Our assembly cells move small parts from a feeder to a fixture by hand, and the operators cannot keep pace.
We need a two-axis pneumatic pick-and-place unit, with a turning tool mount and a gripper, that we can bolt into every cell.

1. Quantity and cost: 300 units a year, at a manufacturing cost of about 2,400 euros each.
2. Travel: 400 mm across, 75 mm up and down, and half a turn at the tool. Only the end positions are used.
3. Load: 7 kg bolted to the tool mount, its mass kept within 40 mm of the turning axis. The gripper handles parts up to 0.3 kg.
4. Speed: across 1,000 mm/s empty and 500 mm/s loaded; lift 300 mm/s; turn 360 degrees a second. We move across only with the tool raised.
5. Supply: air at 0.5 MPa through G1/8 threads, and 24 V DC. We need a signal at both ends of each movement and one from the gripper.
6. If the air fails, a raised tool must stay up and a gripped part must stay held.
7. Room: 850 mm along the traverse, loose leads apart, and 250 mm forward of the mounting face, with the tool turning.
8. Mounting: on the front of a cross rail 100 mm high, with two rows of M6 screws, 76 mm apart and at 100 mm pitch.
9. Mass: 22 kg at most, so that two people can hang it.
10. Our jaws take two M5 screws 18 mm apart. A sensor bracket of ours, with two M4 screws 24 mm apart, goes beside the gripper.
11. Both traverse ends must be adjustable inward by 5 mm from outside.
12. The cells are dry and guarded, with some dust. Leave a guided route for our own lines to the tool.

# The design

**What the moves demand**

I allow 5 kg for the carriage, 3.5 kg for the lifted frame and turning unit, and 1.5 kg for table, plate and gripper. With 7 kg of load the traverse moves 17 kg and the lift 12 kg, which weighs 118 N. These masses are estimates.

Only end positions matter, so every axis runs on air against a stop. Servo axes could stop anywhere, but nobody needs that, and three motors with drives would take much of the 2,400 euros.

**Fitting 400 mm of travel into 850 mm**

An ordinary cylinder in line with the traverse needs two strokes, 800 mm, plus piston and covers. Two 18 mm covers and a 16.5 mm piston already make 852 mm. I choose a rodless cylinder with a slit tube instead. The beam is 600 mm long over its end plates and 760 mm over the absorbers.

The bore is 25 mm: 0.5 MPa × 491 mm² = 245 N. Bringing 17 kg to 500 mm/s takes 2.1 J, or 9 mm of that thrust, so there is plenty left for seal friction.

The cylinder does not guide. Two size 15 profile rails, 78 mm apart, carry the slider on four ball blocks. The cylinder's table floats between two steel coupling plates on the slider's ends, so small errors of alignment do not load the yoke.

**Closing a slit that a yoke must pass**

A urethane belt seals the 4 mm slit from inside. Its 4.6 mm bead snaps behind two ridges, so it stays seated without air. A stainless strip 0.15 mm thick keeps dust off outside. The yoke leads the belt down through a channel and the strip up over its head. The strip bends to and fro at 40 mm radius: 193,000 × 0.15 / 80 = 362 MPa. Spring-hard 301 stainless endures about 0.4 of its 1,280 MPa strength, or 510 MPa.

Both ports are at the left end; a 4 mm passage in the tube wall feeds the far chamber. Only the port end is screwed to the beam. The far cover slides on two pins with 1 mm of room, so tube and frame need not match in length.

**Stopping the carriage**

At 1,000 mm/s empty the absorber takes 5 J of motion and 245 N × 10 mm = 2.5 J of thrust, 7.5 J in all. Loaded at 500 mm/s it takes 4.6 J. I fit 12 J absorbers with 10 mm stroke, and beside each an M10 stop bolt that sets the position.

**A lift that keeps the tool close to the beam**

The lift cylinder stands between its two 16 mm guide rods, in their plane. Behind the rods it would push them, and a turning axis centred between them, forward by its own radius and a bushing's, 17.5 + 14 = 31.5 mm. The tool plate's corner sweeps 97 mm, so the reach from the mounting face would grow from 224 to 256 mm and break the limit.

The bore is 32 mm with a 12 mm rod: 346 N upward against 118 N of weight. A 25 mm bore with the same rod gives 189 N, and the weight would take 62% of it; I keep that share below half, for friction and speed.

Four ball bushings guide the rods, their centres 45 mm apart in height. Stopping from 500 mm/s over 10 mm means 12.5 m/s², or 150 N on 12 kg, acting about 175 mm below the bushings' middle. That gives 150 × 175 / 45 / 2 + 150 / 4 = 330 N on a bushing rated 775 N. At 1,000 mm/s it would be four times as much, hence the lower loaded speed.

Going down, the absorber takes 0.5 J of motion and (402 + 118) N × 7 mm = 3.6 J, against its 5.9 J. A second one catches the upstroke before a rubber bumper.

**Staying up and staying shut**

A sprung pin in the cylinder's head enters a groove in a sleeve on the piston rod. The air that lowers the lift first pushes the pin out. Without air the tool sinks 0.55 mm onto the pin, whose 4.9 mm nose then carries 118 / 18.9 = 6 MPa in shear. A clamp on the guide rods would hold at any height, but it costs more and the tool rests at the top.

In the gripper a spring closes and air opens, so loss of air cannot drop the part. The spring gives 105 N at the parallel position. Each finger gets half of it on a 15 mm lever, 0.79 N m, or 20 N at its tip 39 mm from the pivot. At a friction of 0.2 the two hold 8 N. Opening fully takes 152 N, 0.31 MPa.

**Half a turn**

Two 20 mm pistons push a rack against a module 1 pinion with 20 teeth: 157 N × 10 mm = 1.57 N m. A vane drive would be shorter, but its vane has to seal along straight edges and corners; round pistons take stock O-rings.

Load and tooling come to 0.013 kg m². At 360 degrees a second that is 0.26 J, and the drive adds 1.57 × 5 / 27 = 0.29 J. Two absorbers of 1 J with fixed stops, 27 mm from the axis, meet a hardened lug in the table. Needle throttles in the housing set the speed.

**Making 300 sets**

Frame, front cover, slit tube, rotary housing and gripper body are 6063 extrusions. At this volume I expect their dies to save more milling than they cost, and slots for nuts and switches come free. The frame's rail seats are milled in one set-up.

Slider, guide block, joining plate, tie plates and cylinder covers are milled or turned from 6061, for mass. Retainers, coupling plates, brackets and the split collar are laser-cut steel, with one bend at most. The tool plate is steel too, for its reamed holes. Guide rods are hardened and chromed; pinion, fingers, lock pin and sleeve are hardened alloy steel. Rails, bushings, bearings, absorbers, seals, throttles, chains and switches are bought.

**Lines to moving parts**

Five tubes and three cables leave a port block on the beam, and run through a 45 mm pitch chain to the carriage. Six of them go down a duct behind the guide block; the other two branch off to the lift cylinder's head and the upper lift switch. Loops under the beam give slack for the lift and the turn. Seven magnetic switches at 20 mA draw 0.14 A.

For the user's own lines, two brackets hold the ends of a second, smaller chain, 74 mm apart. Ten links close it. All ten come with the unit, open on the carriage's end; the last snaps onto the upper end once the lines are in.

**Order of assembly and service**

The yoke and belt go into the tube first, then covers, strip and table. Rails, cylinder, slider, end plates and front cover follow. The lifted frame is built on the bench with the turning unit, where a straight driver reaches its screws. Its rods then go up through the bushings, and the piston rod screws into the lower tie plate. The split collar goes onto the right rod before the upper tie plate. The gripper is screwed to its plate before the plate goes onto the table. An M2.5 screw through the lock's vent draws the pin by hand. Without air the tool then drops, so the split collar is first clamped on the right guide rod, resting on the top retainer. It waits on that rod under the upper tie plate; a 2.5 mm key, put in from the right, loosens it, pushes it down and tightens it, so no hand goes between the plates. At 1 N m its M3 screw pulls 1.7 kN, and at a friction of 0.1 the two halves hold 2 × 1,700 × 0.1 = 340 N against 118 N of weight. The lowering air would add 402 N, so it stays off. It is loosened only once the tool is at the top with the pin in again, or the tool would drop. Then the collar goes back up, or it would block the lift.

**Check against the brief**

1. Cost: not costed, so open; parts, dies and assembly have still to be priced against the 2,400 euros. Air drives, extrusions, laser-cut plates and bought guides serve it.
2. Travel: met, 400 mm, 75 mm and 180 degrees.
3. Load: 7 kg is met by calculation, to be tested. 0.3 kg weighs 2.9 N; with a stop from 500 mm/s it needs 4.8 N of the 8 N at the fingertips. Jaws that grip more than about 65 mm from the pivot would lose it, so the user must be asked for their reach; a longer one needs a stronger spring.
4. Speed: to be tested. A gripped part counts as a load: at 1,000 mm/s it would need 15 N sideways and slip.
5. Supply and signals: met, with G1/8 threads and seven switches.
6. Air failure: met for a raised tool and for the gripper. The lock works only at the top; a tool caught lower down sinks. That can put 12 kg on a hand clearing a jam, so the collar must be clamped on, at whatever height the tool hangs, before anyone reaches under it. It is only 6 mm wide, as the 82 mm between top retainer and upper tie plate shrink to 7 mm at the bottom of the stroke. After a stop the lift must first be fed upward, to unload the pin. The collar depends on whoever clears the jam, so this hazard stays open: a risk assessment must settle before release whether a rod clamp, which holds at any height, has to be added.
7. Room: met, 760 mm of 850 mm along the traverse, and 72 + 55 + 97 = 224 mm of 250 mm forward.
8. Mounting: met, with twelve M6 slot nuts in two rows 76 mm apart, at 100 mm pitch. The chain shelf stands 8 mm behind the mounting face, but 10 mm above the rail.
9. Mass: about 19 kg by estimate, to be weighed.
10. Jaws and bracket: met. Each finger has two M5 threads 18 mm apart, and the tool plate's edge two M4 threads 24 mm apart.
11. Adjustment: met. The stop bolts have about 17 mm in hand; absorber and switch are reset with them.
12. Dust: strip and wiper fitted, to be tested. The user's route is missed: the second chain is supplied whole, but it leads from the carriage to the upper tie plate only, and the 300 mm from there down to the tool still lack a guide, which must be added on the ram, with slack for the half turn. From beam to carriage the lines must share the first chain, which has no lane set aside for them. That lane has still to be worked out: our eight lines, 33 mm side by side but spread over 50 of the 58 mm width, must close up to free it behind a divider, and the port block, which fills the chain's mouth, must leave a way in. The model has neither yet.

design.py (build123d, millimetres) builds the pieces and their assembly, and ends with product, the parts list, where each made piece names the folder of its shop programs. Its other words: bodies: what moves as one, the first standing still; joins: how the copies of a body hold; joints: a tree, each at 0 in the pose drawn; after: joints that move first; holds_by: the pair that keeps a setting, or hand, or load; stops: copies that meet at the end of a range; loops: pins that close a linkage; couples: gears, screws, belts and cables; followers: pushed along until they touch; springs: their two ends; cables: drawn only; order: each copy with the way it comes from, and how far; show: about six seconds of the product at work; stands: false if it is held, hung or bolted down; mounted: what a wall, door or bench holds; along: threaded on before the wire is fixed; bends: pressed aside as the other moves; yearly: how many are made in a year; spec: the ratings, loads, sizes and flows of such a product; turn: leaves its place by turning; drives: what moves each axis; tools: tool points with their payload. Part 1 of 4:

FILE: design.py
"""Two-axis pneumatic pick-and-place unit, 400 x 75 mm, with a rotary table and an angular gripper."""
import math
from collections import namedtuple
from functools import cache

from build123d import *


# ---------------------------------------------------------------- holes and profiles as lists of sizes
RIGHT, LEFT, BACK, FRONT, UP, DOWN = (1, 0, 0), (-1, 0, 0), (0, 1, 0), (0, -1, 0), (0, 0, 1), (0, 0, -1)
BOTH = (-1, 1)
CENTRE = [(0, 0)]
PIPE = 9.728  # G1/8, ISO 228
PITCH = {2: 0.4, 2.5: 0.45, 3: 0.5, 4: 0.7, 5: 0.8, 6: 1, 8: 1.25, 10: 1.5, PIPE: 0.907}
CLEAR = {2.5: 2.9, 3: 3.4, 4: 4.5, 5: 5.5, 6: 6.6, 8: 9}
HEAD_ROOM = {3: 6.4, 4: 7.5, 5: 9.5, 6: 11, 8: 14}
LEAD_IN = 0.4
REAM_STOCK = 0.2
DRILL_POINT = 0.18  # length of a 140 degree point, in diameters

Bore = namedtuple("Bore", "kind d depth way spots through pitch", defaults=(False, 0))


def drilled(d, depth, way, spots, through=True):
    return Bore("drill", d, depth, way, spots, through)


def tapped(d, depth, way, spots, through=False, pitch=None):
    return Bore("tap", d, depth, way, spots, through, pitch or PITCH[d])


def reamed(d, depth, way, spots, through=False):
    return Bore("ream", d, depth, way, spots, through)


def bored(d, depth, way, spots, through=False):
    return Bore("bore", d, depth, way, spots, through)


def sunk(d, depth, way, spots):
    return Bore("flat", d, depth, way, spots)


def counterbored(screw, sink, depth, way, spots):
    return [sunk(HEAD_ROOM[screw], sink, way, spots), drilled(CLEAR[screw], depth, way, spots)]


def countersunk(screw, depth, way, spots):
    return Bore("sink", screw, depth, way, spots, True)


def led_in(d, way, spots):
    return Bore("lead", d, LEAD_IN, way, spots, True)


def tight(d):
    """The reamed hole that a pin of this size is pressed into."""
    return d - (0.03 if d > 3 else 0.02)


def on_x(x, places):
    return [(x, y, z) for y, z in places]


def on_y(y, places):
    return [(x, y, z) for x, z in places]


def on_z(z, places):
    return [(x, y, z) for x, y in places]


def pair(u, v):
    return [(-u, v), (u, v)]


def stacked(u, v):
    return [(u, -v), (u, v)]


def four(u, v, about=(0, 0)):
    return [(about[0] + a * u, about[1] + b * v) for a in BOTH for b in BOTH]


def oblong(u0, u1, v0, v1, r=0):
    return [(u0, v0, r), (u1, v0, r), (u1, v1, r), (u0, v1, r)]


def mirrored_u(half):
    return half + [(-u, *rest) for u, *rest in reversed(half)]


def mirrored_v(half):
    return half + [(u, -v, *rest) for u, v, *rest in reversed(half)]


def stepped(z, *steps):
    """A turned outline as (diameter, z), upward from z; a step is (diameter, length, lower chamfer, upper chamfer)."""
    points = []
    for step in steps:
        d, length, low, high = (*step, 0, 0)[:4]
        points += [(d - 2 * low, z), (d, z + low)] if low else [(d, z)]
        z = round(z + length, 3)
        points += [(d, z - high), (d - 2 * high, z)] if high else [(d, z)]
    return points


def pilot(bore):
    """Diameter and depth of the drilled hole under a thread or a reamed hole."""
    if bore.kind == "tap":
        return round(bore.d - bore.pitch + 0.01, 1), bore.depth + 3 * bore.pitch
    return bore.d - REAM_STOCK, bore.depth + 1


# ---------------------------------------------------------------- axes and pose
BEAM_HEIGHT = 281  # of the beam's middle above the raised fingertips
X_STROKE, Z_STROKE, SWING = 400, 75, 180
X_POSE = 65
Z_AXIS_Y = -55
PRESSURE, TOP_PRESSURE = 0.5, 0.7  # MPa
GROOVE = {1.5: 2, 2: 2.65, 2.5: 3.15}  # width of an O-ring's groove, by its cord
T_MOUTH, T_LIP, T_WIDTH, T_DEPTH = 3, 1, 6, 4  # groove for T-slot cylinder switches
SWITCH_LENGTH, SWITCH_SCREW_X, SWITCH_SPOT, LEAD_D = 22, -8, 3, 2.6  # a switch senses SWITCH_SPOT ahead of its middle
MAGNET_D, MAGNET_T, SMALL_MAGNET_D, RACK_MAGNET_D, RACK_MAGNET_T = 5, 2, 3, 8, 4

# ---------------------------------------------------------------- beam: origin in the middle of its front
BEAM_END, BEAM_TOP, BEAM_DEPTH, END_T, FRAME_WALL = 300, 60, 72, 10, 3
FRAME_END = BEAM_END - END_T
RAIL_Z, RAIL_SEAT, RAIL_SHOULDER = 39, 46, 2.5
RAIL_W, RAIL_H, RAIL_LENGTH, RAIL_PITCH, RAIL_SINK = 15, 12.5, 560, 60, 5.3  # size 15 profile rail
RAIL_SCREW_X = [RAIL_PITCH * (k - 4.5) for k in range(10)]
RUNNER_W, RUNNER_LENGTH, RUNNER_H, RUNNER_HOLES, RUNNER_X = 34, 57, 24, 13, 35
BAY_Z, BAY_FLOOR = 22, 68  # the cylinder's bay
STAND_SLOT_Z, STAND_LIP, SHELF_SLOT_Y, SHELF_LIP = 38, 3, 53, 2  # T-slots for DIN 557 M6 and M4 nuts
STAND_NUT_X = range(-250, 251, 100)
END_M8, END_M6 = stacked(55, 30), stacked(65, 52)
FRAME_HOLES = [tapped(4, 10.5, BACK, on_y(RAIL_SEAT, [(x, s * RAIL_Z) for s in BOTH for x in RAIL_SCREW_X])),
               *[tapped(d, 17, (-s, 0, 0), on_x(s * FRAME_END, places)) for s in BOTH for d, places in ((8, END_M8), (6, END_M6))]]

COVER_TOP, COVER_T, COVER_WEB, COVER_RIB, COVER_GROOVE_Z = 37.5, 6, 2, 28, 33
COVER_SCREWS = four(BEAM_END - END_T / 2, COVER_GROOVE_Z)
COVER_HOLES = counterbored(3, T_DEPTH, COVER_T, BACK, on_y(-COVER_T, COVER_SCREWS))
X_MAGNET_X = 60
X_SWITCH_X = X_STROKE / 2 + X_MAGNET_X + SWITCH_SPOT

SLIDER_END, SLIDER_TOP, SLIDER_FRONT, PAD_FACE, PAD_Z = 65, 56, 1, -8, 39
SLIDER_BACK = RAIL_SEAT - RUNNER_H
SLIDER_CHANNEL_Z, SLIDER_CHANNEL_Y, RUNNER_SCREW_SEAT, NOTCH_W = 17.5, 15, 8, 8
PAD_ROW = 47.5
PAD_SCREWS, PAD_DOWELS, PAD_HOLE_DEPTH = four(35, PAD_ROW), stacked(0, PAD_ROW), 12
RUNNERS = four(RUNNER_X, RAIL_Z)
RUNNER_SCREWS = [p for centre in RUNNERS for p in four(RUNNER_HOLES, RUNNER_HOLES, centre)]
COUPLING_T, COUPLING_SCREWS = 6, stacked(8.5, 8)
COUPLING_OUTLINE = mirrored_v([(SLIDER_FRONT, 30, 2), (21, 30, 2), (21, 16, 3), (29, 16, 2), (29, 6.5, 2), (19.5, 6.5, 1)])
COUPLING_HOLES = [drilled(CLEAR[6], COUPLING_T, DOWN, on_z(COUPLING_T, COUPLING_SCREWS))]
SLIDER_MAGNETS = sunk(MAGNET_D + 0.1, MAGNET_T, BACK, on_y(SLIDER_FRONT, [(s * X_MAGNET_X, -s * COVER_GROOVE_Z) for s in BOTH]))
SLIDER_HOLES = [tapped(6, PAD_HOLE_DEPTH, BACK, on_y(PAD_FACE, PAD_SCREWS)),
                reamed(8.02, PAD_HOLE_DEPTH, BACK, on_y(PAD_FACE, PAD_DOWELS)), SLIDER_MAGNETS,
                sunk(HEAD_ROOM[4], RUNNER_SCREW_SEAT - SLIDER_FRONT, BACK, on_y(SLIDER_FRONT, [p for p in RUNNER_SCREWS if abs(p[1]) < RAIL_Z])),
                drilled(CLEAR[4], SLIDER_BACK - RUNNER_SCREW_SEAT, FRONT, on_y(SLIDER_BACK, RUNNER_SCREWS)),
                *[tapped(6, 12, (-s, 0, 0), on_x(s * SLIDER_END, COUPLING_SCREWS)) for s in BOTH]]
STOP_Y, STOP_Z, STOP_LENGTH = 12, 22.5, 55
STOP_X = X_STROKE / 2 + SLIDER_END + COUPLING_T
Absorber = namedtuple("Absorber", "d length tail rod stroke gap")  # gap: between its body and what it has stopped
X_ABSORBER = Absorber(12, 96, 12, 4, 10, 1)
Z_ABSORBER = Absorber(10, 42, 5, 3, 7, 1)  # 4.2 J going down, 2.2 J going up
SWING_ABSORBER = Absorber(8, 40, 3, 2.5, 5, 0)  # 0.55 J; its nose is the turn's end stop

# ---------------------------------------------------------------- rodless cylinder: origin on its bore
X_BORE, X_BORE_Y = 25, 50
TUBE_FRONT, TUBE_BACK, TUBE_TOP, CAP_T = -18, 17.5, 21, 18
TUBE_END = FRAME_END - CAP_T
FAR_CAP_T = CAP_T - 1  # the cylinder is screwed to the port end plate only; its far end slides on two pins, 1 short of that plate
TUBE_OUTLINE = oblong(TUBE_FRONT, TUBE_BACK, -TUBE_TOP, TUBE_TOP, 2)
SLIT, BELT_W, BELT_CROWN, STRIP_W, STRIP_T, STRIP_ROOM = 4, 8, -15, 10, 0.15, 10.4
BELT_FOOT = -math.sqrt(X_BORE ** 2 - BELT_W ** 2) / 2
# The belt's wedge seals. Its bead snaps behind a ridge on each side of the slit, which holds it there without air
RIDGE_Y, BEAD_Y, BEAD_W, BEAD_ROOM = -13.7, -14.3, 4.6, 5
BELT_WEDGE = [(BEAD_Y, BEAD_W / 2), (RIDGE_Y, SLIT / 2), (BELT_FOOT, BELT_W / 2)]
BELT_OUTLINE = mirrored_v([(BELT_CROWN, SLIT / 2 - 0.2), *BELT_WEDGE])
BELT_GROOVE = mirrored_v([(BELT_CROWN - 0.4, BEAD_ROOM / 2, 0.4), (BEAD_Y - 0.4, BEAD_ROOM / 2, 0.4), *BELT_WEDGE[1:]])
BAND_END, BELT_SEAT = FRAME_END - 2, -12.6  # on its seats in the covers the belt is squeezed 10%
Detour = namedtuple("Detour", "offset flat foot bend")
BELT_DIP, STRIP_LIFT = Detour(10, 10, 43, 20), Detour(-11.6, 13, 45, 40)  # both travel with the yoke; the strip bends to 360 MPa
PASSAGE_D, PASSAGE_Z, NEAR_PORT_Z, FAR_PORT_Z = 4, 16.5, -6, 14
X_PORTS = [(0, NEAR_PORT_Z), (0, FAR_PORT_Z)]
TUBE_SCREWS, CYLINDER_SCREWS, BAND_SCREW_Z = stacked(-13, 16) + stacked(11, 16), stacked(11.5, 6), 9
TUBE_HOLES = [*[tapped(4, 14, (-s, 0, 0), on_x(s * TUBE_END, TUBE_SCREWS)) for s in BOTH],
              *[led_in(X_BORE, (-s, 0, 0), on_x(s * TUBE_END, CENTRE)) for s in BOTH]]
CAP_SPIGOT, CAP_RING_AT, CAP_RING_D = 6, 1.5, 22
CAP_SPIGOT_PROFILE = stepped(0, (X_BORE - 0.1, CAP_RING_AT), (CAP_RING_D, GROOVE[2]), (X_BORE - 0.1, CAP_SPIGOT - CAP_RING_AT - GROOVE[2]))
PASSAGE_RING_D, PASSAGE_RING_SINK = 7, 1.2
BAND_PIN_D, PIPE_RELIEF_D, PIPE_RING_D = 3, 8.2, 10.6
BAND_PIN = reamed(tight(BAND_PIN_D), 4, BACK, [(-CAP_T / 2, BELT_SEAT, 0)])
BAND_SCREWS = tapped(3, 7, BACK, on_y(TUBE_FRONT, stacked(-CAP_T / 2, BAND_SCREW_Z)))
CAP_SCREW_HOLES = [counterbored(4, 4.5, t, RIGHT, on_x(-t, TUBE_SCREWS)) for t in (CAP_T, FAR_CAP_T)]
PORT_COVER_HOLES = [*CAP_SCREW_HOLES[0], tapped(4, 8.5, RIGHT, on_x(-CAP_T, CYLINDER_SCREWS)), BAND_PIN, BAND_SCREWS,
                    bored(PIPE_RING_D, GROOVE[1.5], RIGHT, on_x(-CAP_T, X_PORTS)), tapped(PIPE, 9, RIGHT, on_x(-CAP_T, X_PORTS)),
                    sunk(PASSAGE_RING_D, PASSAGE_RING_SINK, LEFT, [(0, 0, PASSAGE_Z)]),
                    drilled(3, 9, LEFT, [(0, 0, PASSAGE_Z)], False), drilled(PASSAGE_D, 14, LEFT, [(CAP_SPIGOT, 0, NEAR_PORT_Z)], False)]
CROSS_PLUG = tapped(5, 7, DOWN, [(-CAP_T / 2, 0, TUBE_TOP)])
FLOAT_PIN_D = 4
FLOAT_PINS = reamed(tight(FLOAT_PIN_D), 8, RIGHT, on_x(-FAR_CAP_T, CYLINDER_SCREWS))
FAR_COVER_HOLES = [*CAP_SCREW_HOLES[1], FLOAT_PINS, BAND_PIN, BAND_SCREWS, sunk(PASSAGE_RING_D, PASSAGE_RING_SINK, LEFT, [(0, 0, -PASSAGE_Z)]),
                   drilled(3, 10, LEFT, [(0, 0, -PASSAGE_Z)], False), drilled(5, 17.5, LEFT, [(CAP_SPIGOT, 0, 0)], False),
                   drilled(4.2, 38.5, DOWN, CROSS_PLUG.spots, False), CROSS_PLUG]
BAND_CAP_T, BAND_SPACER_T = 4, 3
YOKE_END, YOKE_Y, YOKE_Z, YOKE_HEAD_Z, NECK_Z, NECK_END, BELT_FLOOR, CHANNEL_H = 46, 9, 8, 11, 1.6, 34, -4.5, 6.2
RIDE = TUBE_FRONT - 0.5  # underside of the yoke's head and of the table
YOKE_SCREWS = [(x, -24.5) for x in range(-12, 13, 8)]
STEM_D, STEM_LENGTH, STEM_PIN_D = 6, 9, 2.5  # the pistons' stems, pinned in the yoke
STEM_PINS = reamed(tight(STEM_PIN_D), 2 * YOKE_Z, DOWN, on_z(YOKE_Z, pair(YOKE_END - STEM_LENGTH / 2, 0)), True)
YOKE_HOLES = [tapped(3, 6.5, DOWN, on_z(YOKE_HEAD_Z, YOKE_SCREWS)), STEM_PINS,
              *[reamed(STEM_D, STEM_LENGTH + 1, (-s, 0, 0), on_x(s * YOKE_END, CENTRE)) for s in BOTH]]
CUP_AT, CUP_D, CUP_W = 9, 17, 4
X_PISTON_HOLES = [drilled(STEM_PIN_D + 0.2, STEM_D, RIGHT, [(-STEM_D / 2, 0, -STEM_LENGTH / 2)])]
X_PISTON_PROFILE = stepped(-STEM_LENGTH, (STEM_D - 0.04, STEM_LENGTH, 0.5), (X_BORE - 0.3, CUP_AT, 1), (CUP_D, CUP_W), (X_BORE - 0.3, 3.5, 0, 1))
TABLE_TOP, TABLE_FRONT, TABLE_POCKET_Y, TABLE_POCKET_X, WIPER_T = 17, -34, -31, 47, 2
TABLE_END, TABLE_BOSS = SLIDER_END - 0.08, (61, 13.5)  # the table floats between the coupling plates
PRESSER_X, PRESSER_H, PRESSER_ROOM = 54.5, 5, 12.5
PRESSER_PROFILE = stepped(0, (7.8, PRESSER_H, 1), (4.5, 2, 0, 0.4))
TABLE_HOLES = [*counterbored(3, 3.2, TABLE_TOP - YOKE_HEAD_Z, DOWN, on_z(TABLE_TOP, YOKE_SCREWS)),
               sunk(8, PRESSER_ROOM, FRONT, on_y(RIDE, pair(PRESSER_X, 0)))]
PIPE_HEX, PIPE_STUD, PIPE_NECK, PIPE_LENGTH = 14, 7.5, 11, 29
PIPE_JOINT_PROFILE = stepped(-PIPE_STUD, (PIPE, PIPE_STUD - GROOVE[1.5], 0.7), (PIPE_RELIEF_D, GROOVE[1.5]), (12.6, PIPE_NECK),
                             (16.4, PIPE_LENGTH - PIPE_NECK, 1.3, 1.3))
PIPE_JOINT_HOLES = [tapped(PIPE, 8, DOWN, on_z(PIPE_LENGTH, CENTRE)), drilled(5, 28, UP, on_z(-PIPE_STUD, CENTRE), False)]

CYLINDER_SEATS = on_x(-END_T, [(X_BORE_Y + y, z) for y, z in CYLINDER_SCREWS])
END_CYLINDER_HOLES = counterbored(4, 4.5, END_T, RIGHT, CYLINDER_SEATS)
END_M6_HOLES = counterbored(6, 6, END_T, RIGHT, on_x(-END_T, END_M6))
END_M8_HOLES = drilled(CLEAR[8], END_T, RIGHT, on_x(-END_T, END_M8))
END_HOLES = [*END_M6_HOLES, END_M8_HOLES,
             tapped(X_ABSORBER.d, END_T, RIGHT, [(-END_T, STOP_Y, STOP_Z)], True, 1),
             tapped(10, END_T, RIGHT, [(-END_T, STOP_Y, -STOP_Z)], True),
             tapped(3, 7.5, BACK, on_y(0, stacked(-END_T / 2, COVER_GROOVE_Z)))]
FAR_PLATE_HOLES = [*END_HOLES, drilled(FLOAT_PIN_D + 0.2, END_T, RIGHT, CYLINDER_SEATS)]
PORT_PLATE_HOLES = [*END_CYLINDER_HOLES, *END_HOLES, drilled(13, END_T, RIGHT, on_x(-END_T, [(X_BORE_Y, z) for _, z in X_PORTS]))]

# ---------------------------------------------------------------- lift: origin on its axis, level with the beam's middle
BLOCK_X, BLOCK_Z, BLOCK_FRONT, BLOCK_BACK, RETAINER_T = 63, 41, -19, 35, 4
RECESS_X, RECESS_Y, CHANNEL_R = 33, -9, 18
ROD_X, ROD_D, BUSH_D, BUSH_LENGTH = 46, 16, 28, 37  # LM16UU ball bushings in 28 H7 seats
RODS = pair(ROD_X, 0)
BLOCK_SCREWS = four(25, 29)
BLOCK_DOWELS, BLOCK_DOWEL_D = pair(ROD_X, 0), 6  # they set the lift square on the joining plate
RETAINER_SCREWS = pair(56, 22) + pair(36, 22)
BLOCK_HOLES = [drilled(CLEAR[8], BLOCK_BACK - RECESS_Y, BACK, on_y(RECESS_Y, BLOCK_SCREWS)),
               reamed(BLOCK_DOWEL_D + 0.02, 9, FRONT, on_y(BLOCK_BACK, BLOCK_DOWELS)),
               bored(BUSH_D, 2 * BLOCK_Z, DOWN, on_z(BLOCK_Z, RODS), True),
               *[tapped(4, 10, (0, 0, -s), on_z(s * BLOCK_Z, RETAINER_SCREWS)) for s in BOTH]]
TOP_RETAINER_HOLES = [countersunk(4, RETAINER_T, DOWN, on_z(RETAINER_T, RETAINER_SCREWS))]
FOOT_RETAINER_HOLES = [countersunk(4, RETAINER_T, UP, on_z(0, RETAINER_SCREWS))]
SPACER_LENGTH = 2 * (BLOCK_Z - BUSH_LENGTH)
SPACER_PROFILE = stepped(0, (BUSH_D - 0.2, SPACER_LENGTH, 0.4, 0.4))
SPACER_HOLES = [drilled(18, SPACER_LENGTH, DOWN, on_z(SPACER_LENGTH, CENTRE))]

UPPER_TIE_Z, UPPER_TIE_T, UPPER_TIE_X, UPPER_TIE_FRONT, UPPER_TIE_BACK, TIE_NOTCH_R = 127, 8, 57, -15, 33.5, 19.5
LOWER_TIE_Z, LOWER_TIE_T, LOWER_TIE_X, LOWER_TIE_FRONT, LOWER_TIE_BACK, ROD_SEAT = -84, 12, 58, -16, 33, 2.5
ROD_FOOT = LOWER_TIE_Z + LOWER_TIE_T - ROD_SEAT
ROD_LENGTH = UPPER_TIE_Z + ROD_SEAT - ROD_FOOT
GUIDE_ROD_PROFILE = stepped(0, (ROD_D - 0.03, ROD_LENGTH, 0.5, 0.5))  # g6 once chromed
GUIDE_ROD_HOLES = [tapped(8, 17, UP, on_z(0, CENTRE)), tapped(8, 17, DOWN, on_z(ROD_LENGTH, CENTRE))]
# The split collar is reamed to 16 H7 after plating, so that it slides on the rod when loosened; it is drawn clamped. Under the upper tie plate it clears the top retainer by 1 when the lift is down
COLLAR_T, COLLAR_SLIT, COLLAR_EAR, COLLAR_SCREW_Y = 6, 1.5, 8, -13.5
COLLAR_OUTLINE = mirrored_u([(-COLLAR_SLIT / 2, 0), (-COLLAR_SLIT / 2, -18), (-COLLAR_EAR, -18, 1), (-COLLAR_EAR, -10), (-13, -6), (-13, 13, 5)])
COLLAR_HOLES = [drilled(CLEAR[3], COLLAR_EAR, LEFT, [(COLLAR_EAR, COLLAR_SCREW_Y, COLLAR_T / 2)]),
                tapped(3, COLLAR_EAR - COLLAR_SLIT / 2, LEFT, [(-COLLAR_SLIT / 2, COLLAR_SCREW_Y, COLLAR_T / 2)], True),
                reamed(tight(ROD_D - 0.03), COLLAR_T, DOWN, on_z(COLLAR_T, CENTRE), True)]
Z_STOP_AT, Z_ABSORBER_AT = pair(12, 26)
RISE_ABSORBER_AT = (0, 25)  # in the lower tie plate, behind the piston rod; it meets the foot retainer
TIE_PAD, TIE_PAD_T = oblong(-21, 21, 16, UPPER_TIE_BACK), 14  # carries stop and absorber across the notch
Z_STOP_TIP = BLOCK_Z + RETAINER_T + Z_STROKE
Z_SWITCH_SIZE, Z_SWITCH_SPOT, Z_SWITCH_SLOT, Z_MAGNET_Z = (9, 6, 42), 18, 4, UPPER_TIE_Z + UPPER_TIE_T / 2
Z_SWITCHES = [(-12, Z_MAGNET_Z - Z_STROKE + Z_SWITCH_SPOT), (29.5, Z_MAGNET_Z - Z_SWITCH_SPOT)]  # each points its tip at its end of the stroke
TIE_BRACKET_SCREWS, LOWER_TIE_SCREWS = [(-51, 19), (-30, 19), (-30, -8)], four(25, 8.5)
TIE_DOWELS, TIE_DOWEL_D = pair(33, 0), 5  # they place the rotary unit
TIE_MAGNETS = sunk(MAGNET_D + 0.1, MAGNET_T, FRONT, on_y(UPPER_TIE_BACK, [(x, UPPER_TIE_T / 2) for x, _ in Z_SWITCHES]))
UPPER_TIE_HOLES = [bored(ROD_D, ROD_SEAT, UP, on_z(0, RODS)), drilled(CLEAR[8], UPPER_TIE_T, UP, on_z(0, RODS)),
                   tapped(Z_ABSORBER.d, TIE_PAD_T, UP, on_z(0, [Z_ABSORBER_AT]), True, 1),
                   tapped(8, TIE_PAD_T, UP, on_z(0, [Z_STOP_AT]), True),
                   drilled(CLEAR[4], UPPER_TIE_T, DOWN, on_z(UPPER_TIE_T, TIE_BRACKET_SCREWS)), TIE_MAGNETS]
SPARE_HOLE = tapped(5, 7, BACK, [(-37, LOWER_TIE_FRONT, LOWER_TIE_T / 2)])
LOWER_TIE_HOLES = [*counterbored(6, 6.5, LOWER_TIE_T, DOWN, on_z(LOWER_TIE_T, LOWER_TIE_SCREWS)),
                   bored(ROD_D, ROD_SEAT, DOWN, on_z(LOWER_TIE_T, RODS)), drilled(CLEAR[8], LOWER_TIE_T, DOWN, on_z(LOWER_TIE_T, RODS)),
                   tapped(10, LOWER_TIE_T, DOWN, on_z(LOWER_TIE_T, CENTRE), True, 1.25), SPARE_HOLE,
                   tapped(Z_ABSORBER.d, LOWER_TIE_T, DOWN, on_z(LOWER_TIE_T, [RISE_ABSORBER_AT]), True, 1),
                   reamed(TIE_DOWEL_D + 0.02, 7, UP, on_z(0, TIE_DOWELS))]

Z_BORE, Z_TUBE_D, Z_TUBE_LENGTH, Z_ROD_D = 32, 35, 104, 12
ROD_COVER_H, HEAD_COVER_H, NOSE_D, NOSE_LENGTH, Z_PORT_AT = 18, 39, 20, 15, 11
Z_TUBE_FOOT = ROD_COVER_H - BLOCK_Z
HEAD_Z = Z_TUBE_FOOT + Z_TUBE_LENGTH
Z_SPIGOT, CRIMP_W, CRIMP_DEPTH, SPIGOT_LAND, TUBE_RING_D = 8, 3, 0.8, 1.2, 29.5
TUBE_LEAD, TUBE_LEAD_LENGTH = 0.6, 1.6  # a 20 degree lead-in at both ends of the bore takes the seals in
CRIMP_STEPS = [(Z_BORE - 2 * CRIMP_DEPTH, CRIMP_W), (Z_BORE - 0.04, SPIGOT_LAND), (TUBE_RING_D, GROOVE[1.5])]
SPIGOT_TIP = Z_SPIGOT - sum(length for _, length in CRIMP_STEPS)
TUBE_RING_AT = CRIMP_W + SPIGOT_LAND + GROOVE[1.5] / 2
ROD_COVER_PROFILE = stepped(-NOSE_LENGTH, (NOSE_D, NOSE_LENGTH - 3, 1), (17.6, 3), (Z_TUBE_D, ROD_COVER_H, 0.5),
                            *CRIMP_STEPS, (Z_BORE - 0.04, SPIGOT_TIP, 0, 0.5))
ROD_BUSH_D, ROD_BUSH_LENGTH, SPOT_FACE = 14, 10, 1
ROD_SEAL_AT, ROD_SEAL_D, ROD_SEAL_W = 3, 16, 2.65  # in the cover's body, clear of the nose, whose neck of 120 mm2 bears 52 MPa at the nut's 25 N m
ROD_COVER_HOLES = [drilled(12.5, NOSE_LENGTH + 9, UP, on_z(-NOSE_LENGTH, CENTRE), False),
                   bored(ROD_BUSH_D, ROD_BUSH_LENGTH, UP, on_z(-NOSE_LENGTH, CENTRE)),
                   sunk(16, 18.5, DOWN, on_z(ROD_COVER_H + Z_SPIGOT, CENTRE)),
                   sunk(11, SPOT_FACE, FRONT, [(0, Z_TUBE_D / 2, Z_PORT_AT)]),
                   *[tapped(5, 10.5, (0, -s, 0), [(0, s * Z_TUBE_D / 2, Z_PORT_AT)], True) for s in BOTH]]
HEAD_COVER_PROFILE = stepped(-Z_SPIGOT, (Z_BORE - 0.04, SPIGOT_TIP, 0.5), *CRIMP_STEPS[::-1], (Z_TUBE_D, HEAD_COVER_H, 0, 1))
LOCK_AT, LOCK_FACE, LOCK_CAP_T, LOCK_CAP_DROP, LOCK_CAP_SIZE, LOCK_BOSS_D, LOCK_BOSS_H = 17, -15.5, 8, 2, (16, 20), 9, 1.5
LOCK_BORE, LOCK_BORE_DEPTH, LOCK_TRAVEL, LOCK_SPRING_ROOM, LOCK_CUP_D, LOCK_CUP_W, LOCK_LAND = 10, 6, 2.6, 6.5, 7, 2.5, 1
LOCK_NOSE_D, LOCK_NOSE, SLEEVE_D, SLEEVE_FOOT_D, HEAD_PORT_X = 5, 5.5, 12, 14, 3.5  # the cover's wall carries the nose over 2.85
LOCK_HEAD = 2 * LOCK_LAND + LOCK_CUP_W
LOCK_PIN_AT = LOCK_BORE_DEPTH - LOCK_HEAD
LOCK_SCREWS = four(5.3, 7.3, (0, -LOCK_CAP_DROP))
HEAD_COVER_HOLES = [sunk(SLEEVE_FOOT_D + 0.5, 9, UP, on_z(-Z_SPIGOT, CENTRE)), sunk(SLEEVE_D + 0.5, 36, UP, on_z(-Z_SPIGOT, CENTRE)),
                    tapped(5, 11, DOWN, [(HEAD_PORT_X, 0, HEAD_COVER_H)], True),
                    bored(LOCK_BORE, LOCK_BORE_DEPTH, BACK, [(0, LOCK_FACE, LOCK_AT)]),
                    reamed(LOCK_NOSE_D, 4, BACK, [(0, LOCK_FACE + LOCK_BORE_DEPTH, LOCK_AT)], True),
                    drilled(1.5, 3.5, BACK, [(0, LOCK_FACE + LOCK_BORE_DEPTH, LOCK_AT + 4)]),  # air to the lock pin
                    tapped(2.5, 5, BACK, on_y(LOCK_FACE, [(x, LOCK_AT + z) for x, z in LOCK_SCREWS]))]
LOCK_CAP_HOLES = [sunk(LOCK_BORE + 0.3, LOCK_TRAVEL - LOCK_PIN_AT, FRONT, on_y(0, CENTRE)), sunk(6.5, LOCK_SPRING_ROOM, FRONT, on_y(0, CENTRE)),
                  drilled(CLEAR[2.5], LOCK_CAP_T + LOCK_BOSS_H, FRONT, on_y(0, CENTRE)), drilled(CLEAR[2.5], LOCK_CAP_T, FRONT, on_y(0, LOCK_SCREWS))]
LOCK_PIN_PROFILE = stepped(0, (LOCK_BORE - 0.15, LOCK_LAND, 0.3), (LOCK_CUP_D, LOCK_CUP_W), (LOCK_BORE - 0.15, LOCK_LAND), (LOCK_NOSE_D - 0.1, LOCK_NOSE, 0, 0.3))
LOCK_PIN_HOLES = [tapped(2.5, 4, UP, on_z(0, CENTRE))]  # without air, a screw through the cap's vent draws the pin
BUMPER_T, Z_PISTON_T, Z_PISTON_D, Z_PISTON_LAND = 1.5, 10, Z_BORE - 0.4, 1.4
WEAR_RING_D, WEAR_RING_W, Z_SEAL_D, Z_SEAL_W = 29, 2.5, 25, 3.15
Z_PISTON_Z = HEAD_Z - Z_SPIGOT - BUMPER_T - Z_PISTON_T
Z_SEAL_AT = 2 * Z_PISTON_LAND + WEAR_RING_W
Z_PISTON_PROFILE = stepped(0, (Z_PISTON_D, Z_PISTON_LAND, 0.4), (WEAR_RING_D, WEAR_RING_W), (Z_PISTON_D, Z_PISTON_LAND), (Z_SEAL_D, Z_SEAL_W),
                           (Z_PISTON_D, Z_PISTON_T - Z_SEAL_AT - Z_SEAL_W, 0, 0.4))
Z_PISTON_HOLES = [reamed(8, Z_PISTON_T, DOWN, on_z(Z_PISTON_T, CENTRE), True), bored(10.4, GROOVE[1.5], DOWN, on_z(Z_PISTON_T, CENTRE))]
Z_ROD_FOOT, Z_ROD_THREAD, Z_ROD_STUD, RELIEF = LOWER_TIE_Z + 1, 17, 8, 2.5
Z_ROD_SHOULDER = Z_PISTON_Z - Z_ROD_FOOT
Z_SEAT_D, Z_SEAT_LENGTH = 7.96, Z_PISTON_T - 0.3
Z_SEAT_LEAD, Z_SEAT_LEAD_LENGTH = 0.35, 1  # a 20 degree lead-in takes the piston and its O-ring onto their seat
Z_SEAT_END = Z_ROD_SHOULDER + Z_SEAT_LENGTH + Z_SEAT_LEAD_LENGTH
Z_ROD_PROFILE = [*stepped(0, (10, Z_ROD_THREAD, 0.9), (8.2, RELIEF), (Z_ROD_D - 0.04, Z_ROD_SHOULDER - Z_ROD_THREAD - RELIEF, 0.5, 0.3), (Z_SEAT_D, Z_SEAT_LENGTH)),
                 (Z_SEAT_D - 2 * Z_SEAT_LEAD, Z_SEAT_END), *stepped(Z_SEAT_END, (6.2, RELIEF), (8, Z_ROD_STUD, 0, 0.9))]
Z_ROD_LENGTH = Z_ROD_PROFILE[-1][1]
Z_ROD_FLATS, Z_ROD_FLATS_END = 10, 26
SLEEVE_NECK_D, SLEEVE_NECK_FOOT, SLEEVE_NECK_TOP, SLEEVE_NECK_R = 7.5, 23, 29.5, 0.5  # without air the ram sinks 0.55 onto the lock pin
SLEEVE_PROFILE = stepped(0, (SLEEVE_FOOT_D, 9, 0.4, 0.5), (SLEEVE_D, 26.5, 0, 3))
SLEEVE_HOLES = [tapped(8, 13.5, UP, on_z(0, CENTRE)), drilled(2.5, SLEEVE_D, RIGHT, [(-SLEEVE_D / 2, 0, 20.5)]),
                sunk(8.2, 1.2, UP, on_z(0, CENTRE))]  # room for the rod's lead-in

JOIN_FRONT = Z_AXIS_Y + BLOCK_BACK
JOIN_T, JOIN_X, JOIN_FOOT, JOIN_TOP, JOIN_TAB = PAD_FACE - JOIN_FRONT, 60, -58, 95, 135
JOIN_OUTLINE = [(-JOIN_X, JOIN_FOOT, 1), (JOIN_X, JOIN_FOOT, 1), (JOIN_X, 87), (52, JOIN_TOP), (40, JOIN_TOP, 4.5),
                (40, JOIN_TAB, 1), (20, JOIN_TAB, 1), (20, JOIN_TOP, 4.5), (-JOIN_X, JOIN_TOP, 1)]
DUCT_X, DUCT_FLOOR, LEAD_BEND = 18.5, JOIN_FRONT + 7, 8  # way for the tubes behind the guide block
ARM_SCREWS, SIDE_SCREW_Z = [(-37, 68), (-50, 86)], (-50, -28)
JOIN_DOWELS = reamed(tight(BLOCK_DOWEL_D), 8, BACK, on_y(JOIN_FRONT, BLOCK_DOWELS))
JOIN_HOLES = [*counterbored(6, 6.5, JOIN_T, BACK, on_y(JOIN_FRONT, PAD_SCREWS)), tapped(8, JOIN_T, BACK, on_y(JOIN_FRONT, BLOCK_SCREWS), True), JOIN_DOWELS,
              reamed(tight(8), PAD_FACE - DUCT_FLOOR, FRONT, on_y(PAD_FACE, PAD_DOWELS), True),
              tapped(3, PAD_FACE - DUCT_FLOOR, FRONT, on_y(PAD_FACE, Z_SWITCHES), True),
              tapped(5, JOIN_T, FRONT, on_y(PAD_FACE, ARM_SCREWS), True),
              tapped(4, 10, RIGHT, on_x(-JOIN_X, [(PAD_FACE - JOIN_T / 2, z) for z in SIDE_SCREW_Z]))]

# ---------------------------------------------------------------- rotary unit: origin on its axis, on top of the housing
ADAPTER_T, HOUSING_X, HOUSING_Y, HOUSING_H, SIDE_COVER_T = 12, 61, 38, 60, 3
HOUSING_GROOVES, SWING_STOP_X, SWING_STOP_Z, THROTTLE_X = (-16, -24), 27, -48, 51
MODULE, PINION_TEETH, PRESSURE_ANGLE, BACKLASH = 1, 20, 20, 0.1
RACK_BORE, RACK_Y, RACK_Z, RACK_END, RACK_GAPS, RACK_RING_D = 20, -15, -20, 28, 15, 16.5
PITCH_R = MODULE * PINION_TEETH / 2
RACK_TRAVEL = PITCH_R * math.radians(SWING)
RACK_PITCH_LINE = -RACK_Y - PITCH_R
Bearing = namedtuple("Bearing", "d width inner_ring z")
BEARING_BORE, LOWER_BEARING, UPPER_BEARING = 15, Bearing(28, 7, 19.2, -39), Bearing(32, 9, 20.4, -7)  # 6902 and 6002
LUG_D, LUG_LENGTH, LUG_REACH, LUG_ROOM_DEPTH, LUG_SPOT_FACE, HUB_D = 8, 22, 33, 18, 0.6, 40
ADAPTER_SCREWS, SIDE_COVER_SCREWS = four(44, 30), pair(29, -7) + pair(29, -36)
PLUG_FLANGE_T, PLUG_LAND, END_PLAY = 1.5, 1.5, 0.15
# Air from a rear port passes the needle's seat into the needle's chamber, and goes up the riser from there
NEEDLE_CHAMBER, SEAT_D, SEAT_DEPTH, SEAT_LENGTH, NEEDLE_STEM, NEEDLE_PITCH, NEEDLE_TRAVEL = 5.5, 2.5, 20, 7, 4, 0.5, 6
NEEDLE_TAPER, NEEDLE_SET = 0.1, 0.25  # half a turn off its seat it leaves 0.1 mm2, which gives 360 degrees a second
NEEDLE_PROFILE = [*[(SEAT_D + NEEDLE_TAPER * z, z - SEAT_DEPTH) for z in (-3, 2)], (NEEDLE_STEM, 7 - SEAT_DEPTH), *stepped(10, (NEEDLE_STEM, 2), (8, 4, 0.5, 0.5))[1:]]
PLUG_BORE, RACK_BORE_END, RISER_X, RISER_Y = 22, 50.5, 52.5, -21  # air enters the bore's widened ends, where no seal rubs
ROTARY_PORTS = pair(THROTTLE_X, SWING_STOP_Z)
RISERS = tapped(4, 6.5, UP, on_z(-HOUSING_H, pair(RISER_X, RISER_Y)))
CORNER_HOLES = pair(56, -5)
SENSOR_BOX_SIZE, SENSOR_BOX_Z, SENSOR_BOX_PORTS, SENSOR_BOX_SCREWS = (44, 18, 36), -22, (-10, 10), stacked(-12, 11)  # on the housing's back
HOUSING_HOLES = [bored(UPPER_BEARING.d, -UPPER_BEARING.z, DOWN, on_z(0, CENTRE)),
                 bored(LOWER_BEARING.d, UPPER_BEARING.z - LOWER_BEARING.z, DOWN, on_z(UPPER_BEARING.z, CENTRE)),
                 tapped(5, 10, DOWN, on_z(0, ADAPTER_SCREWS)),
                 sunk(25, 4, UP, on_z(LUG_ROOM_DEPTH - HOUSING_H, CENTRE)),
                 *[sunk(PLUG_BORE + 3, PLUG_FLANGE_T, (-s, 0, 0), [(s * HOUSING_X, RACK_Y, RACK_Z)]) for s in BOTH],
                 *[bored(PLUG_BORE, HOUSING_X - PLUG_FLANGE_T - RACK_BORE_END, (-s, 0, 0), [(s * (HOUSING_X - PLUG_FLANGE_T), RACK_Y, RACK_Z)]) for s in BOTH],
                 reamed(RACK_BORE, 2 * RACK_BORE_END, LEFT, [(RACK_BORE_END, RACK_Y, RACK_Z)], True), led_in(RACK_BORE, RIGHT, [(-RACK_BORE_END, RACK_Y, RACK_Z)]),
                 *[tapped(3, 6.5, (-s, 0, 0), on_x(s * HOUSING_X, SIDE_COVER_SCREWS)) for s in BOTH],
                 tapped(8, HOUSING_Y - LUG_D, BACK, on_y(-HOUSING_Y, pair(SWING_STOP_X, SWING_STOP_Z)), True, 1),
                 tapped(PIPE, 8, BACK, on_y(-HOUSING_Y, ROTARY_PORTS)), tapped(5, 6, FRONT, on_y(HOUSING_Y, ROTARY_PORTS)),
                 sunk(NEEDLE_CHAMBER, SEAT_DEPTH, BACK, on_y(-HOUSING_Y, ROTARY_PORTS)),
                 drilled(SEAT_D, SEAT_LENGTH, BACK, on_y(SEAT_DEPTH - HOUSING_Y, ROTARY_PORTS)),
                 drilled(4.2, 2 * HOUSING_Y - SEAT_DEPTH - SEAT_LENGTH, FRONT, on_y(HOUSING_Y, ROTARY_PORTS), False),
                 drilled(3.3, 33, UP, RISERS.spots, False), RISERS, drilled(2.5, 2.5, BACK, on_y(-HOUSING_Y, CORNER_HOLES), False),
                 tapped(4, 8.5, FRONT, on_y(HOUSING_Y, [(x, SENSOR_BOX_Z + z) for x, z in SENSOR_BOX_SCREWS]))]
ADAPTER_DOWELS = reamed(tight(TIE_DOWEL_D), 6, DOWN, on_z(ADAPTER_T, TIE_DOWELS))
ADAPTER_HOLES = [*counterbored(5, 5.5, ADAPTER_T, DOWN, on_z(ADAPTER_T, ADAPTER_SCREWS)), ADAPTER_DOWELS,
                 drilled(Z_ABSORBER.d + 1, ADAPTER_T, UP, on_z(0, [RISE_ABSORBER_AT])),
                 bored(UPPER_BEARING.d, UPPER_BEARING.z + UPPER_BEARING.width + END_PLAY, UP, on_z(0, CENTRE)), sunk(28, 4, UP, on_z(0, CENTRE)),
                 drilled(HEAD_ROOM[8], ADAPTER_T, UP, on_z(0, RODS)), tapped(6, ADAPTER_T, UP, on_z(0, LOWER_TIE_SCREWS), True)]
SIDE_COVER_HOLES = [countersunk(3, SIDE_COVER_T, DOWN, on_z(SIDE_COVER_T, SIDE_COVER_SCREWS))]
PLUG_RING_D = PLUG_BORE - 2.5
BORE_PLUG_PROFILE = stepped(0, (PLUG_BORE + 2.8, PLUG_FLANGE_T, 0.3), (PLUG_BORE - 0.06, PLUG_LAND), (PLUG_RING_D, GROOVE[1.5]), (PLUG_BORE - 0.06, 1.5, 0, 0.4))
RACK_PROFILE = stepped(-RACK_END, (RACK_BORE - 0.06, 2 * RACK_END, 0.5, 0.5))
RACK_HOLES = [sunk(RACK_MAGNET_D + 0.1, RACK_MAGNET_T + 1.2, BACK, [(0, -RACK_BORE / 2, 0)]),
              *[tapped(5, 8.5, (0, 0, -s), on_z(s * RACK_END, CENTRE)) for s in BOTH]]
RACK_STUD, RACK_RELIEF, RACK_LAND, DRIVER_SLOT = 7, 2, 2.7, (2.5, 2)
RACK_PISTON_PROFILE = stepped(-RACK_STUD, (5, RACK_STUD - RACK_RELIEF, 0.6), (3.8, RACK_RELIEF), (RACK_BORE - 0.15, RACK_LAND, 0.4), (RACK_RING_D, GROOVE[2]),
                              (RACK_BORE - 0.15, 2.15, 0, 0.4), (16, 2.5, 0, 0.5))
RACK_PISTON_TOP = RACK_PISTON_PROFILE[-1][1]
DISC_TOP, DISC_D, DISC_T = -64, 76, 10
SHAFT_END_D, SHAFT_FOOT, PINION_W, KEY_W, KEY_LENGTH, KEY_Z, KEY_FLOOR, KEYWAY_TOP = 12, DISC_TOP + 1, 14, 4, 14, -48, 3.5, 7.8  # DIN 6885 key
PINION_PROFILE = stepped(SHAFT_FOOT, (SHAFT_END_D - 0.02, LOWER_BEARING.z - SHAFT_FOOT + 0.2, 0.5), (BEARING_BORE + 0.01, LOWER_BEARING.width - 0.2, 0.4),
                         (17.2, RACK_Z - PINION_W / 2 - LOWER_BEARING.z - LOWER_BEARING.width), (2 * (PITCH_R + MODULE), PINION_W, 0.5, 0.5),
                         (17.2, UPPER_BEARING.z - RACK_Z - PINION_W / 2), (BEARING_BORE + 0.01, UPPER_BEARING.width, 0, 0.5))
PINION_HOLES = [tapped(5, 12, UP, on_z(SHAFT_FOOT, CENTRE))]
HUB_TOP, WASHER_SEAT = LOWER_BEARING.z - DISC_TOP, 0.5
DISC_PROFILE = stepped(-DISC_T, (DISC_D, DISC_T, 0.5, 0.5), (HUB_D, HUB_TOP - 3.5, 0, 0.3), (19, 3.5, 0, 0.3))
TOOL_SCREWS, TOOL_DOWELS = four(28, 12), pair(31, 0)
DISC_HOLES = [sunk(18, DISC_T + WASHER_SEAT, UP, on_z(-DISC_T, CENTRE)), reamed(SHAFT_END_D, HUB_TOP - WASHER_SEAT, DOWN, on_z(HUB_TOP, CENTRE), True),
              tapped(6, DISC_T, UP, on_z(-DISC_T, TOOL_SCREWS), True), reamed(tight(5), 6, UP, on_z(-DISC_T, TOOL_DOWELS)),
              sunk(LUG_D + 2, LUG_SPOT_FACE, RIGHT, [(-HUB_D / 2, 0, SWING_STOP_Z - DISC_TOP)]),
              reamed(tight(LUG_D), HUB_D / 2 - LUG_SPOT_FACE + LUG_LENGTH - LUG_REACH, RIGHT, [(LUG_SPOT_FACE - HUB_D / 2, 0, SWING_STOP_Z - DISC_TOP)])]

# ---------------------------------------------------------------- tool plate and gripper: origin under the plate
TOOL_LEFT, TOOL_RIGHT, TOOL_T = -62, 93, 10
GRIP_X, GRIP_Y, GRIP_H, GRIP_FACET = 21, 28, 70, (11, 14)
FORK_X, FORK_Y, FORK_FRONT_STEP, FORK_SIDE_STEP, FORK_SLOT, FORK_ROOF = 13.5, 24, -45, -57.5, 12, -54
GRIP_BORE, GRIP_BORE_DEPTH, GRIP_ROD_D, GRIP_PLUG_RING_D, GRIP_RING_D, GRIP_PORT_Z, GRIP_PILOT = 25, 43, 10, 22, 21.5, -9, 12
PIVOT_Y, PIVOT_Z, PIVOT_D, ROLLER_D, TONGUE_T, TONGUE_TOP = 15, -62, 5, 4, 4, 9
GRIP_SHUT, GRIP_OPEN = 1.3, 5.5  # the piston's travel for -5 and 20 degrees at the fingers
FINGER_W, FINGER_LENGTH, FINGER_BOSS, FINGER_INSIDE, FINGER_ARM, FINGER_HOLES_AT = FORK_SLOT - 0.1, 39, 6.5, 3.5, 5.5, (-16, -34)
FINGER_STEP, FINGER_TIP = TONGUE_T / 2 + 0.2, 2
GRIP_SCREWS = four(7, 20)
TOOL_HOLES = [*counterbored(4, 4.5, TOOL_T, DOWN, on_z(TOOL_T, GRIP_SCREWS)), drilled(CLEAR[6], TOOL_T, DOWN, on_z(TOOL_T, TOOL_SCREWS)),
              reamed(5.02, TOOL_T, DOWN, on_z(TOOL_T, TOOL_DOWELS), True), reamed(GRIP_PILOT, TOOL_T, DOWN, on_z(TOOL_T, CENTRE), True),
              tapped(4, 8, BACK, on_y(-GRIP_Y, [(35, TOOL_T / 2), (59, TOOL_T / 2)]))]
GRIP_HOLES = [sunk(GRIP_BORE + 3, PLUG_FLANGE_T, DOWN, on_z(0, CENTRE)),
              bored(GRIP_BORE, GRIP_BORE_DEPTH - PLUG_FLANGE_T, DOWN, on_z(-PLUG_FLANGE_T, CENTRE)),
              reamed(GRIP_ROD_D, -FORK_ROOF - GRIP_BORE_DEPTH, DOWN, on_z(-GRIP_BORE_DEPTH, CENTRE), True),
              tapped(4, 8, DOWN, on_z(0, GRIP_SCREWS)), tapped(5, 6, FRONT, [(0, GRIP_Y, GRIP_PORT_Z)]),
              drilled(2.5, 16, FRONT, [(0, GRIP_Y, GRIP_PORT_Z)]), drilled(2.5, 16, BACK, [(0, -GRIP_Y, -37)]),
              reamed(tight(PIVOT_D), 2 * FORK_X, LEFT, on_x(FORK_X, pair(PIVOT_Y, PIVOT_Z)), True),
              drilled(ROLLER_D + 0.5, 2 * FORK_X, LEFT, [(FORK_X, 0, PIVOT_Z)])]
GRIP_PLUG_H, GRIP_PISTON_T, GRIP_CROWN, GRIP_RING_LAND, GRIP_ROD_TIP = 7, 10, 4, 1.5, 4.5
GRIP_PLUG_PROFILE = stepped(-GRIP_PLUG_H, (GRIP_BORE - 0.06, GRIP_PLUG_H - GROOVE[2] - PLUG_LAND - PLUG_FLANGE_T, 0.4), (GRIP_PLUG_RING_D, GROOVE[2]),
                            (GRIP_BORE - 0.06, PLUG_LAND), (GRIP_BORE + 2.8, PLUG_FLANGE_T), (GRIP_PILOT - 0.04, 5, 0, 0.5))
GRIP_COLLAR = GRIP_OPEN - GRIP_BORE_DEPTH - PIVOT_Z  # heights on the piston count from its roller
GRIP_PISTON_FOOT = -GRIP_PLUG_H - GRIP_SHUT - GRIP_CROWN - GRIP_PISTON_T - PIVOT_Z
GRIP_PISTON_PROFILE = stepped(-GRIP_ROD_TIP, (GRIP_ROD_D - 0.05, GRIP_COLLAR + GRIP_ROD_TIP, 0.5), (14, GRIP_PISTON_FOOT - GRIP_COLLAR, 0.3),
                              (GRIP_BORE - 0.15, GRIP_PISTON_T - GROOVE[2] - GRIP_RING_LAND, 0.5), (GRIP_RING_D, GROOVE[2]),
                              (GRIP_BORE - 0.15, GRIP_RING_LAND, 0, 0.3), (10, GRIP_CROWN, 0, 0.5))
GRIP_PISTON_HOLES = [sunk(SMALL_MAGNET_D + 0.1, MAGNET_T + 0.5, LEFT, [(GRIP_BORE / 2, 0, GRIP_PISTON_FOOT + 3)]),
                     reamed(tight(ROLLER_D), TONGUE_T, LEFT, on_x(TONGUE_T / 2, CENTRE), True)]
FINGER_HOLES = [drilled(PIVOT_D + 0.04, FINGER_W, RIGHT, on_x(-FINGER_W / 2, CENTRE)),
                tapped(5, FINGER_BOSS + FINGER_INSIDE, BACK, on_y(-FINGER_BOSS, [(0, z) for z in FINGER_HOLES_AT]), True)]

Coil = namedtuple("Coil", "wire outer coils free fitted")
GRIPPER_SPRING = Coil(2.2, 22, 3.5, 33, GRIP_PISTON_FOOT + PIVOT_Z + GRIP_BORE_DEPTH)
LOCK_SPRING = Coil(0.6, 6, 5, 11, LOCK_SPRING_ROOM + LOCK_PIN_AT)  # 4.9 N; the pin is out at 0.14 MPa, and the loaded ram starts at 0.2
PRESSER_SPRING = Coil(0.5, 6, 5, 11, PRESSER_ROOM + TUBE_FRONT - RIDE - PRESSER_H)

# ---------------------------------------------------------------- cable chains and their brackets
Chain = namedtuple("Chain", "pitch height inside outside pin bar radius")
LONG_CHAIN, SHORT_CHAIN = Chain(45, 36, 58, 76, 14, 24, 50), Chain(35, 28, 50, 63, 10, 19, 37)
CHAIN_START, CHAIN_SLOPES = (14, 41, 89), (0, 1, 3, 4.5, 6, 7, 8.5, 10, 10, 10, 10.5)
CHAIN_Y = CHAIN_START[1]
# The long chain's last link snaps onto these pins on the carriage, two bend radii above its first. Its 11 links then
# bend about x = 36 at the left end of the stroke and x = 236 at the right, over the shelf
MOVING_END_AT = (-86, CHAIN_Y, CHAIN_START[2] + 2 * LONG_CHAIN.radius)
Fixing = namedtuple("Fixing", "screw across along reach")  # an end link's four holes; reach: from its pivot to their middle
LONG_FIXING, SHORT_FIXING, CHAIN_END_T = Fixing(5, 20, 10, 40), Fixing(3, 14, 10, 31.5), 3
CORD_D = 4
Strand = namedtuple("Strand", "d lane")  # side by side in the long chain, from its middle
LIFT_LEADS, RAM_CORD = [Strand(LEAD_D, -24), Strand(LEAD_D, -19)], Strand(CORD_D, -13)
TOOLING_TUBES, LIFT_TUBES = [Strand(4, lane) for lane in (-6, 0, 6)], [Strand(6, 14), Strand(6, 22)]

SHELF_LEFT, SHELF_FRONT, SHELF_BACK, SHELF_T = -56, 2, 80, 10
PORT_BLOCK_X, PORT_BLOCK_T, PORT_BLOCK_Y, PORT_BLOCK_H = -6, 22, 32, 34  # it stands in the chain's foot and feeds the first link
FOOT_T, FOOT_SCREW_Y = 2, 27
FOOT_SCREWS = [(x, CHAIN_Y + s * FOOT_SCREW_Y) for x in (-46, PORT_BLOCK_X - PORT_BLOCK_T / 2) for s in BOTH]
SOCKET_PORT, *AIR_PORTS = [(y, z) for y in (-16, 0, 16) for z in (8.5, 24.5)]
PORT_BLOCK_HOLES = [drilled(CLEAR[5], PORT_BLOCK_H, DOWN, on_z(PORT_BLOCK_H, stacked(-PORT_BLOCK_T / 2, FOOT_SCREW_Y))),
                    tapped(PIPE, 8, RIGHT, on_x(-PORT_BLOCK_T, AIR_PORTS)), tapped(12, 8, RIGHT, on_x(-PORT_BLOCK_T, [SOCKET_PORT]), pitch=1),
                    tapped(5, 9, LEFT, on_x(0, AIR_PORTS)), drilled(9, 12, LEFT, on_x(0, [SOCKET_PORT]), False)]
SHELF_HOLES = [*counterbored(4, 5.5, SHELF_T, DOWN, on_z(SHELF_T, [(x, SHELF_SLOT_Y) for x in (20, 140, 260)])),
               tapped(5, SHELF_T, DOWN, on_z(SHELF_T, FOOT_SCREWS), True)]

# A bracket has one bend. Its web is given as (along the bend, away from it), its flange as (along the bend, depth from the web's outside).
SHEET_T, BEND_R = 4, 4
BEND = SHEET_T + BEND_R
Bracket = namedtuple("Bracket", "web flange cutouts holes")
# The short chain's two ends lie in one plane, two bend radii apart: ten links close it over the top.
# They are drawn open, in line with the carriage's end.
SHORT_CHAIN_X, LOWER_WEB_Y, SHORT_LINKS = -110.5, -42, 10
UPPER_WEB_Y = LOWER_WEB_Y - 2 * SHORT_CHAIN.radius - Z_AXIS_Y
UPPER_CHAIN_AT, LOWER_CHAIN_AT = (SHORT_CHAIN_X, 53), (-39.5, -SHORT_CHAIN_X - JOIN_X - BEND)
UPPER_BRACKET = Bracket(
    [(-138, 0), (-138, 74, 1), (-81, 74, 1), (-81, 20, 1), (-39, 20, 1), (-39, 32, 1), (12, 32, 1), (12, 20, 1), (19, 20), (31, 7),
     (31, -14, 1), (18, -14), (10, -22), (-13, -22, 1), (-13, 2, 1), (-17, 2, 1), (-17, 0)],  # a relief slit ends the bend
    [(-138, BEND), (-138, 26, 2), (-62, 26, 4), (-62, 88, 2), (-22, 88, 2), (-22, 30), (-17, 25), (-17, BEND)],
    [(ROD_D + 2, -ROD_X, -UPPER_WEB_Y)],
    [drilled(CLEAR[3], SHEET_T, UP, [(u, -v, 0) for u, v in four(SHORT_FIXING.across, SHORT_FIXING.along, UPPER_CHAIN_AT)]),
     tapped(4, SHEET_T, FRONT, [(x, BEND, y - UPPER_WEB_Y) for x, y in TIE_BRACKET_SCREWS], True),
     drilled(4, SHEET_T, UP, [(-14, -20, 0)])])
LOWER_BRACKET = Bracket(
    [(-78, 0), (-78, 76, 1), (-7, 76, 1), (-7, 13), (-16, 4), (-48, 4, 1), (-48, 0)],
    [(-78, BEND), (-78, 33, 2), (-20, 33, 2), (-20, 23, 2), (-48, 23, 1), (-48, BEND)],
    [(CLEAR[4], z, PAD_FACE - JOIN_T / 2 - LOWER_WEB_Y) for z in SIDE_SCREW_Z],
    [drilled(CLEAR[3], SHEET_T, UP, [(u, -v, 0) for u, v in four(SHORT_FIXING.along, SHORT_FIXING.across, LOWER_CHAIN_AT)]),
     drilled(4, SHEET_T, UP, [(-68, s * SHORT_FIXING.across - LOWER_CHAIN_AT[1], 0) for s in BOTH])])
BAR_T, BAR_SCREWS = 6, [(-136, 36), (-108, 36)]
BAR_Z = MOVING_END_AT[2] - LONG_CHAIN.height / 2 - BAR_T
BAR_OUTLINE = [(-163, 14, 3), (-100, 14, 3), (-100, 70, 3), (-143, 70, 3), (-163, 26, 3)]
MOVING_END_SCREWS = four(LONG_FIXING.along, LONG_FIXING.across, (MOVING_END_AT[0] - LONG_FIXING.reach, CHAIN_Y))
BAR_HOLES = [tapped(4, BAR_T, DOWN, on_z(BAR_T, BAR_SCREWS), True), tapped(LONG_FIXING.screw, BAR_T, DOWN, on_z(BAR_T, MOVING_END_SCREWS), True)]
ARM_BEND_Z = BAR_Z - BEND
CHAIN_ARM = Bracket(  # seen from behind; its flange reaches back over the long chain
    [(95, 0), (95, 24, 2), (60, 60, 2), (20, 60, 2), (20, 96, 2), (63, 96), (146, 10), (146, 0)],
    [(95, BEND), (95, 54, 2), (146, 54, 2), (146, BEND)],
    [(CLEAR[4], -x, y - PAD_FACE) for x, y in BAR_SCREWS],
    [drilled(CLEAR[5], SHEET_T, DOWN, [(-x, z - ARM_BEND_Z, SHEET_T) for x, z in ARM_SCREWS])])
FITTING_LENGTH, ELBOW_RISE, PLUG_LENGTH, PLUG_NUT_AT = 16, 14, 45, 28
DUCT_Y = JOIN_FRONT + 3.5
ELBOW_REACH = 17


# ---------------------------------------------------------------- features
def outline(points, plane=Plane.XY):
    """A closed outline on the plane; a third number rounds its corner."""
    with BuildSketch(plane) as sketch:
        turning = sum(a[0] * b[1] - b[0] * a[1] for a, b in zip(points, [*points[1:], points[0]]))
        Polygon(*[p[:2] for p in (points if turning > 0 else points[::-1])], align=None)
        for u, v, radius in (p for p in points if len(p) > 2 and p[2]):
            fillet(sketch.vertices().sort_by_distance((u, v, 0))[0], radius)
    return sketch.sketch


def at_x(x):
    return Plane.YZ.offset(x)
